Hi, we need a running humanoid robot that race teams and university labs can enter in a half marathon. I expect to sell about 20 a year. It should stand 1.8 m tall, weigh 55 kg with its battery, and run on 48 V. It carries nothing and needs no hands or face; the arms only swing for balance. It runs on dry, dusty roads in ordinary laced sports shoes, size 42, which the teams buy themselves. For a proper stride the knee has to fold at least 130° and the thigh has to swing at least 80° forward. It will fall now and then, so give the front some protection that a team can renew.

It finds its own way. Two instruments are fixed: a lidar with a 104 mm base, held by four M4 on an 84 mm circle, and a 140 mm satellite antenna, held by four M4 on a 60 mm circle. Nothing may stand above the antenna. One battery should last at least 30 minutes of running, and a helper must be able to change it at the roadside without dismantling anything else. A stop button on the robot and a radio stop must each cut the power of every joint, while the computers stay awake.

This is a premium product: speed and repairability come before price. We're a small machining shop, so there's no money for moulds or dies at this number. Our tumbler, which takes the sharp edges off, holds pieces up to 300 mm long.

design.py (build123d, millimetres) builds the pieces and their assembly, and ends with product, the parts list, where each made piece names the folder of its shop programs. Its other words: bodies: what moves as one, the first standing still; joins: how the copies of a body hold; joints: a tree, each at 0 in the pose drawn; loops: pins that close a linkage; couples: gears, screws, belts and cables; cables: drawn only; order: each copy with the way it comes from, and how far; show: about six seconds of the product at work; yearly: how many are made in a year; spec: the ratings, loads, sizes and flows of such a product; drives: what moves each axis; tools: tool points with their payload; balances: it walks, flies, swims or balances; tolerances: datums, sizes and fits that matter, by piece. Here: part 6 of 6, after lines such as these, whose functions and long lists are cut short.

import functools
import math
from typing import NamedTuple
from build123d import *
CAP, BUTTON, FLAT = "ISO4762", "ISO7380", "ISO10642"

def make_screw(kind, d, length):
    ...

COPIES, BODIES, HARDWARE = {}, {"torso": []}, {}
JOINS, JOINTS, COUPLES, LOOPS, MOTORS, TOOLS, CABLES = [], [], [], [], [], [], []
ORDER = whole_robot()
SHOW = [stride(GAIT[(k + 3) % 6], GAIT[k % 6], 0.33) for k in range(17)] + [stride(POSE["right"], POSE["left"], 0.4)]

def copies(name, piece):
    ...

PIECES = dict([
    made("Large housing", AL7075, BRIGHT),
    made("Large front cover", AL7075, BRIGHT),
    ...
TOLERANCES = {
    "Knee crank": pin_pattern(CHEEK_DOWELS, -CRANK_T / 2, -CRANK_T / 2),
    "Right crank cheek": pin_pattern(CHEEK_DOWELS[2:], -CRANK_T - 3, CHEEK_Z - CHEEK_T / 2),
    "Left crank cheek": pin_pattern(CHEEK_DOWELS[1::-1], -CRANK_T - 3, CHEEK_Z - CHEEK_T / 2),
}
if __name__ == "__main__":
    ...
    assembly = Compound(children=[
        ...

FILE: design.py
        *copies("Button screw M4x8", make_screw(BUTTON, 4, 8)),  # Button screw M4x8
        *copies("Button screw M5x8", make_screw(BUTTON, 5, 8)),  # Button screw M5x8
        *copies("Button screw M6x12", make_screw(BUTTON, 6, 12)),  # Button screw M6x12
        *copies("Button screw M6x16", make_screw(BUTTON, 6, 16)),  # Button screw M6x16
        *copies("Button screw M6x30", make_screw(BUTTON, 6, 30)),  # Button screw M6x30
        *copies("Button screw M6x35", make_screw(BUTTON, 6, 35)),  # Button screw M6x35
        *copies("Cap screw M3x10", make_screw(CAP, 3, 10)),  # Cap screw M3x10
        *copies("Cap screw M3x14", make_screw(CAP, 3, 14)),  # Cap screw M3x14
        *copies("Cap screw M3x16", make_screw(CAP, 3, 16)),  # Cap screw M3x16
        *copies("Cap screw M4x12", make_screw(CAP, 4, 12)),  # Cap screw M4x12
        *copies("Cap screw M4x16", make_screw(CAP, 4, 16)),  # Cap screw M4x16
        *copies("Cap screw M4x18", make_screw(CAP, 4, 18)),  # Cap screw M4x18
        *copies("Cap screw M4x20", make_screw(CAP, 4, 20)),  # Cap screw M4x20
        *copies("Cap screw M4x25", make_screw(CAP, 4, 25)),  # Cap screw M4x25
        *copies("Cap screw M5x12", make_screw(CAP, 5, 12)),  # Cap screw M5x12
        *copies("Cap screw M5x14", make_screw(CAP, 5, 14)),  # Cap screw M5x14
        *copies("Cap screw M5x16", make_screw(CAP, 5, 16)),  # Cap screw M5x16
        *copies("Cap screw M5x20", make_screw(CAP, 5, 20)),  # Cap screw M5x20
        *copies("Cap screw M5x25", make_screw(CAP, 5, 25)),  # Cap screw M5x25
        *copies("Cap screw M6x100", make_screw(CAP, 6, 100)),  # Cap screw M6x100
        *copies("Cap screw M6x16", make_screw(CAP, 6, 16)),  # Cap screw M6x16
        *copies("Cap screw M6x18", make_screw(CAP, 6, 18)),  # Cap screw M6x18
        *copies("Countersunk screw M3x12", make_screw(FLAT, 3, 12)),  # Countersunk screw M3x12
        *copies("Countersunk screw M3x6", make_screw(FLAT, 3, 6)),  # Countersunk screw M3x6
        *copies("Countersunk screw M3x8", make_screw(FLAT, 3, 8)),  # Countersunk screw M3x8

        *copies("Countersunk screw M4x12", make_screw(FLAT, 4, 12)),  # Countersunk screw M4x12
        *copies("Countersunk screw M5x20", make_screw(FLAT, 5, 20)),  # Countersunk screw M5x20
    ])

product = {
    "name": "Running biped robot",
    "yearly": 20,
    "pieces": {**PIECES, **HARDWARE},
    "bodies": BODIES,
    "joins": JOINS,
    "joints": JOINTS,
    "loops": LOOPS,
    "couples": COUPLES,
    "drives": MOTORS,
    "tools": TOOLS,
    "balances": True,
    # Rails. 48 V (54.6 full), 25 A running and 120 A peak: battery (70 A fuse, own protection), dock, contactor (own precharge), 10 mm2 leads, power board, six fused outlets.
    #   Hip outlets, 30 A on 4 mm2: yaw, roll, pitch and ankle drive in a chain. Knee outlets, likewise: the knee drive. Arm outlets, 10 A on 1 mm2: three modules in a chain.
    #   A bridge takes its motor's power from the bus, not its phase current. The gait computer holds each leg outlet to 25 A rms and 60 A (2.9 kW) for 0.1 s, and all to 120 A.
    #   Braking charges the battery. If that is full or the contactor open, the power board's chopper puts the 2.2 ohm brake resistor across the bus from 58 V: 1.5 kW.
    #   The brake branch has its own 10 A fuse: it passes the resistor's 60 W, and clears a shorted chopper in about 0.5 s, before the resistor has taken its 1.2 kJ.
    #   Every bus cable carries 48 V and its own CAN pair; the power board passes the six pairs on to the gait computer. End plugs close the legs' pairs.
    # 12 V, 12 A: the converter, fed through the main switch. It supplies both computers, the fans and both receivers. The contactor's coil takes 48 V from the same switch.
    # Each driver board makes its own 12 V for the gates and 3.3 V for the logic. The computers supply camera, lidar, beacon and inertial unit.
    #   The satellite receiver's serial pair runs over the power board to the gait computer.
    # Each leg motor has three phase leads and a thermistor's pair to the board under its cap, which switches at 40 kHz and derates as the winding warms.
    #   Hip pitch and knee, 40 A rated and 110 A peak: the large driver board. Hip yaw, hip roll and ankle, 16 and 45 A: the driver board.
    #   Both encoders are chips on that board. Arm modules have their own drivers and encoders.
    # Stop button, stop receiver and the brake resistor's thermal cut-out lie in series with the contactor's coil: each cuts all drives. The computers run on, and the gait computer reads the loop.
    "cables": CABLES,
    "tolerances": TOLERANCES,
    "order": ORDER,
    "show": SHOW,
    "spec": {"grams": 55000, "volts": 48},
}
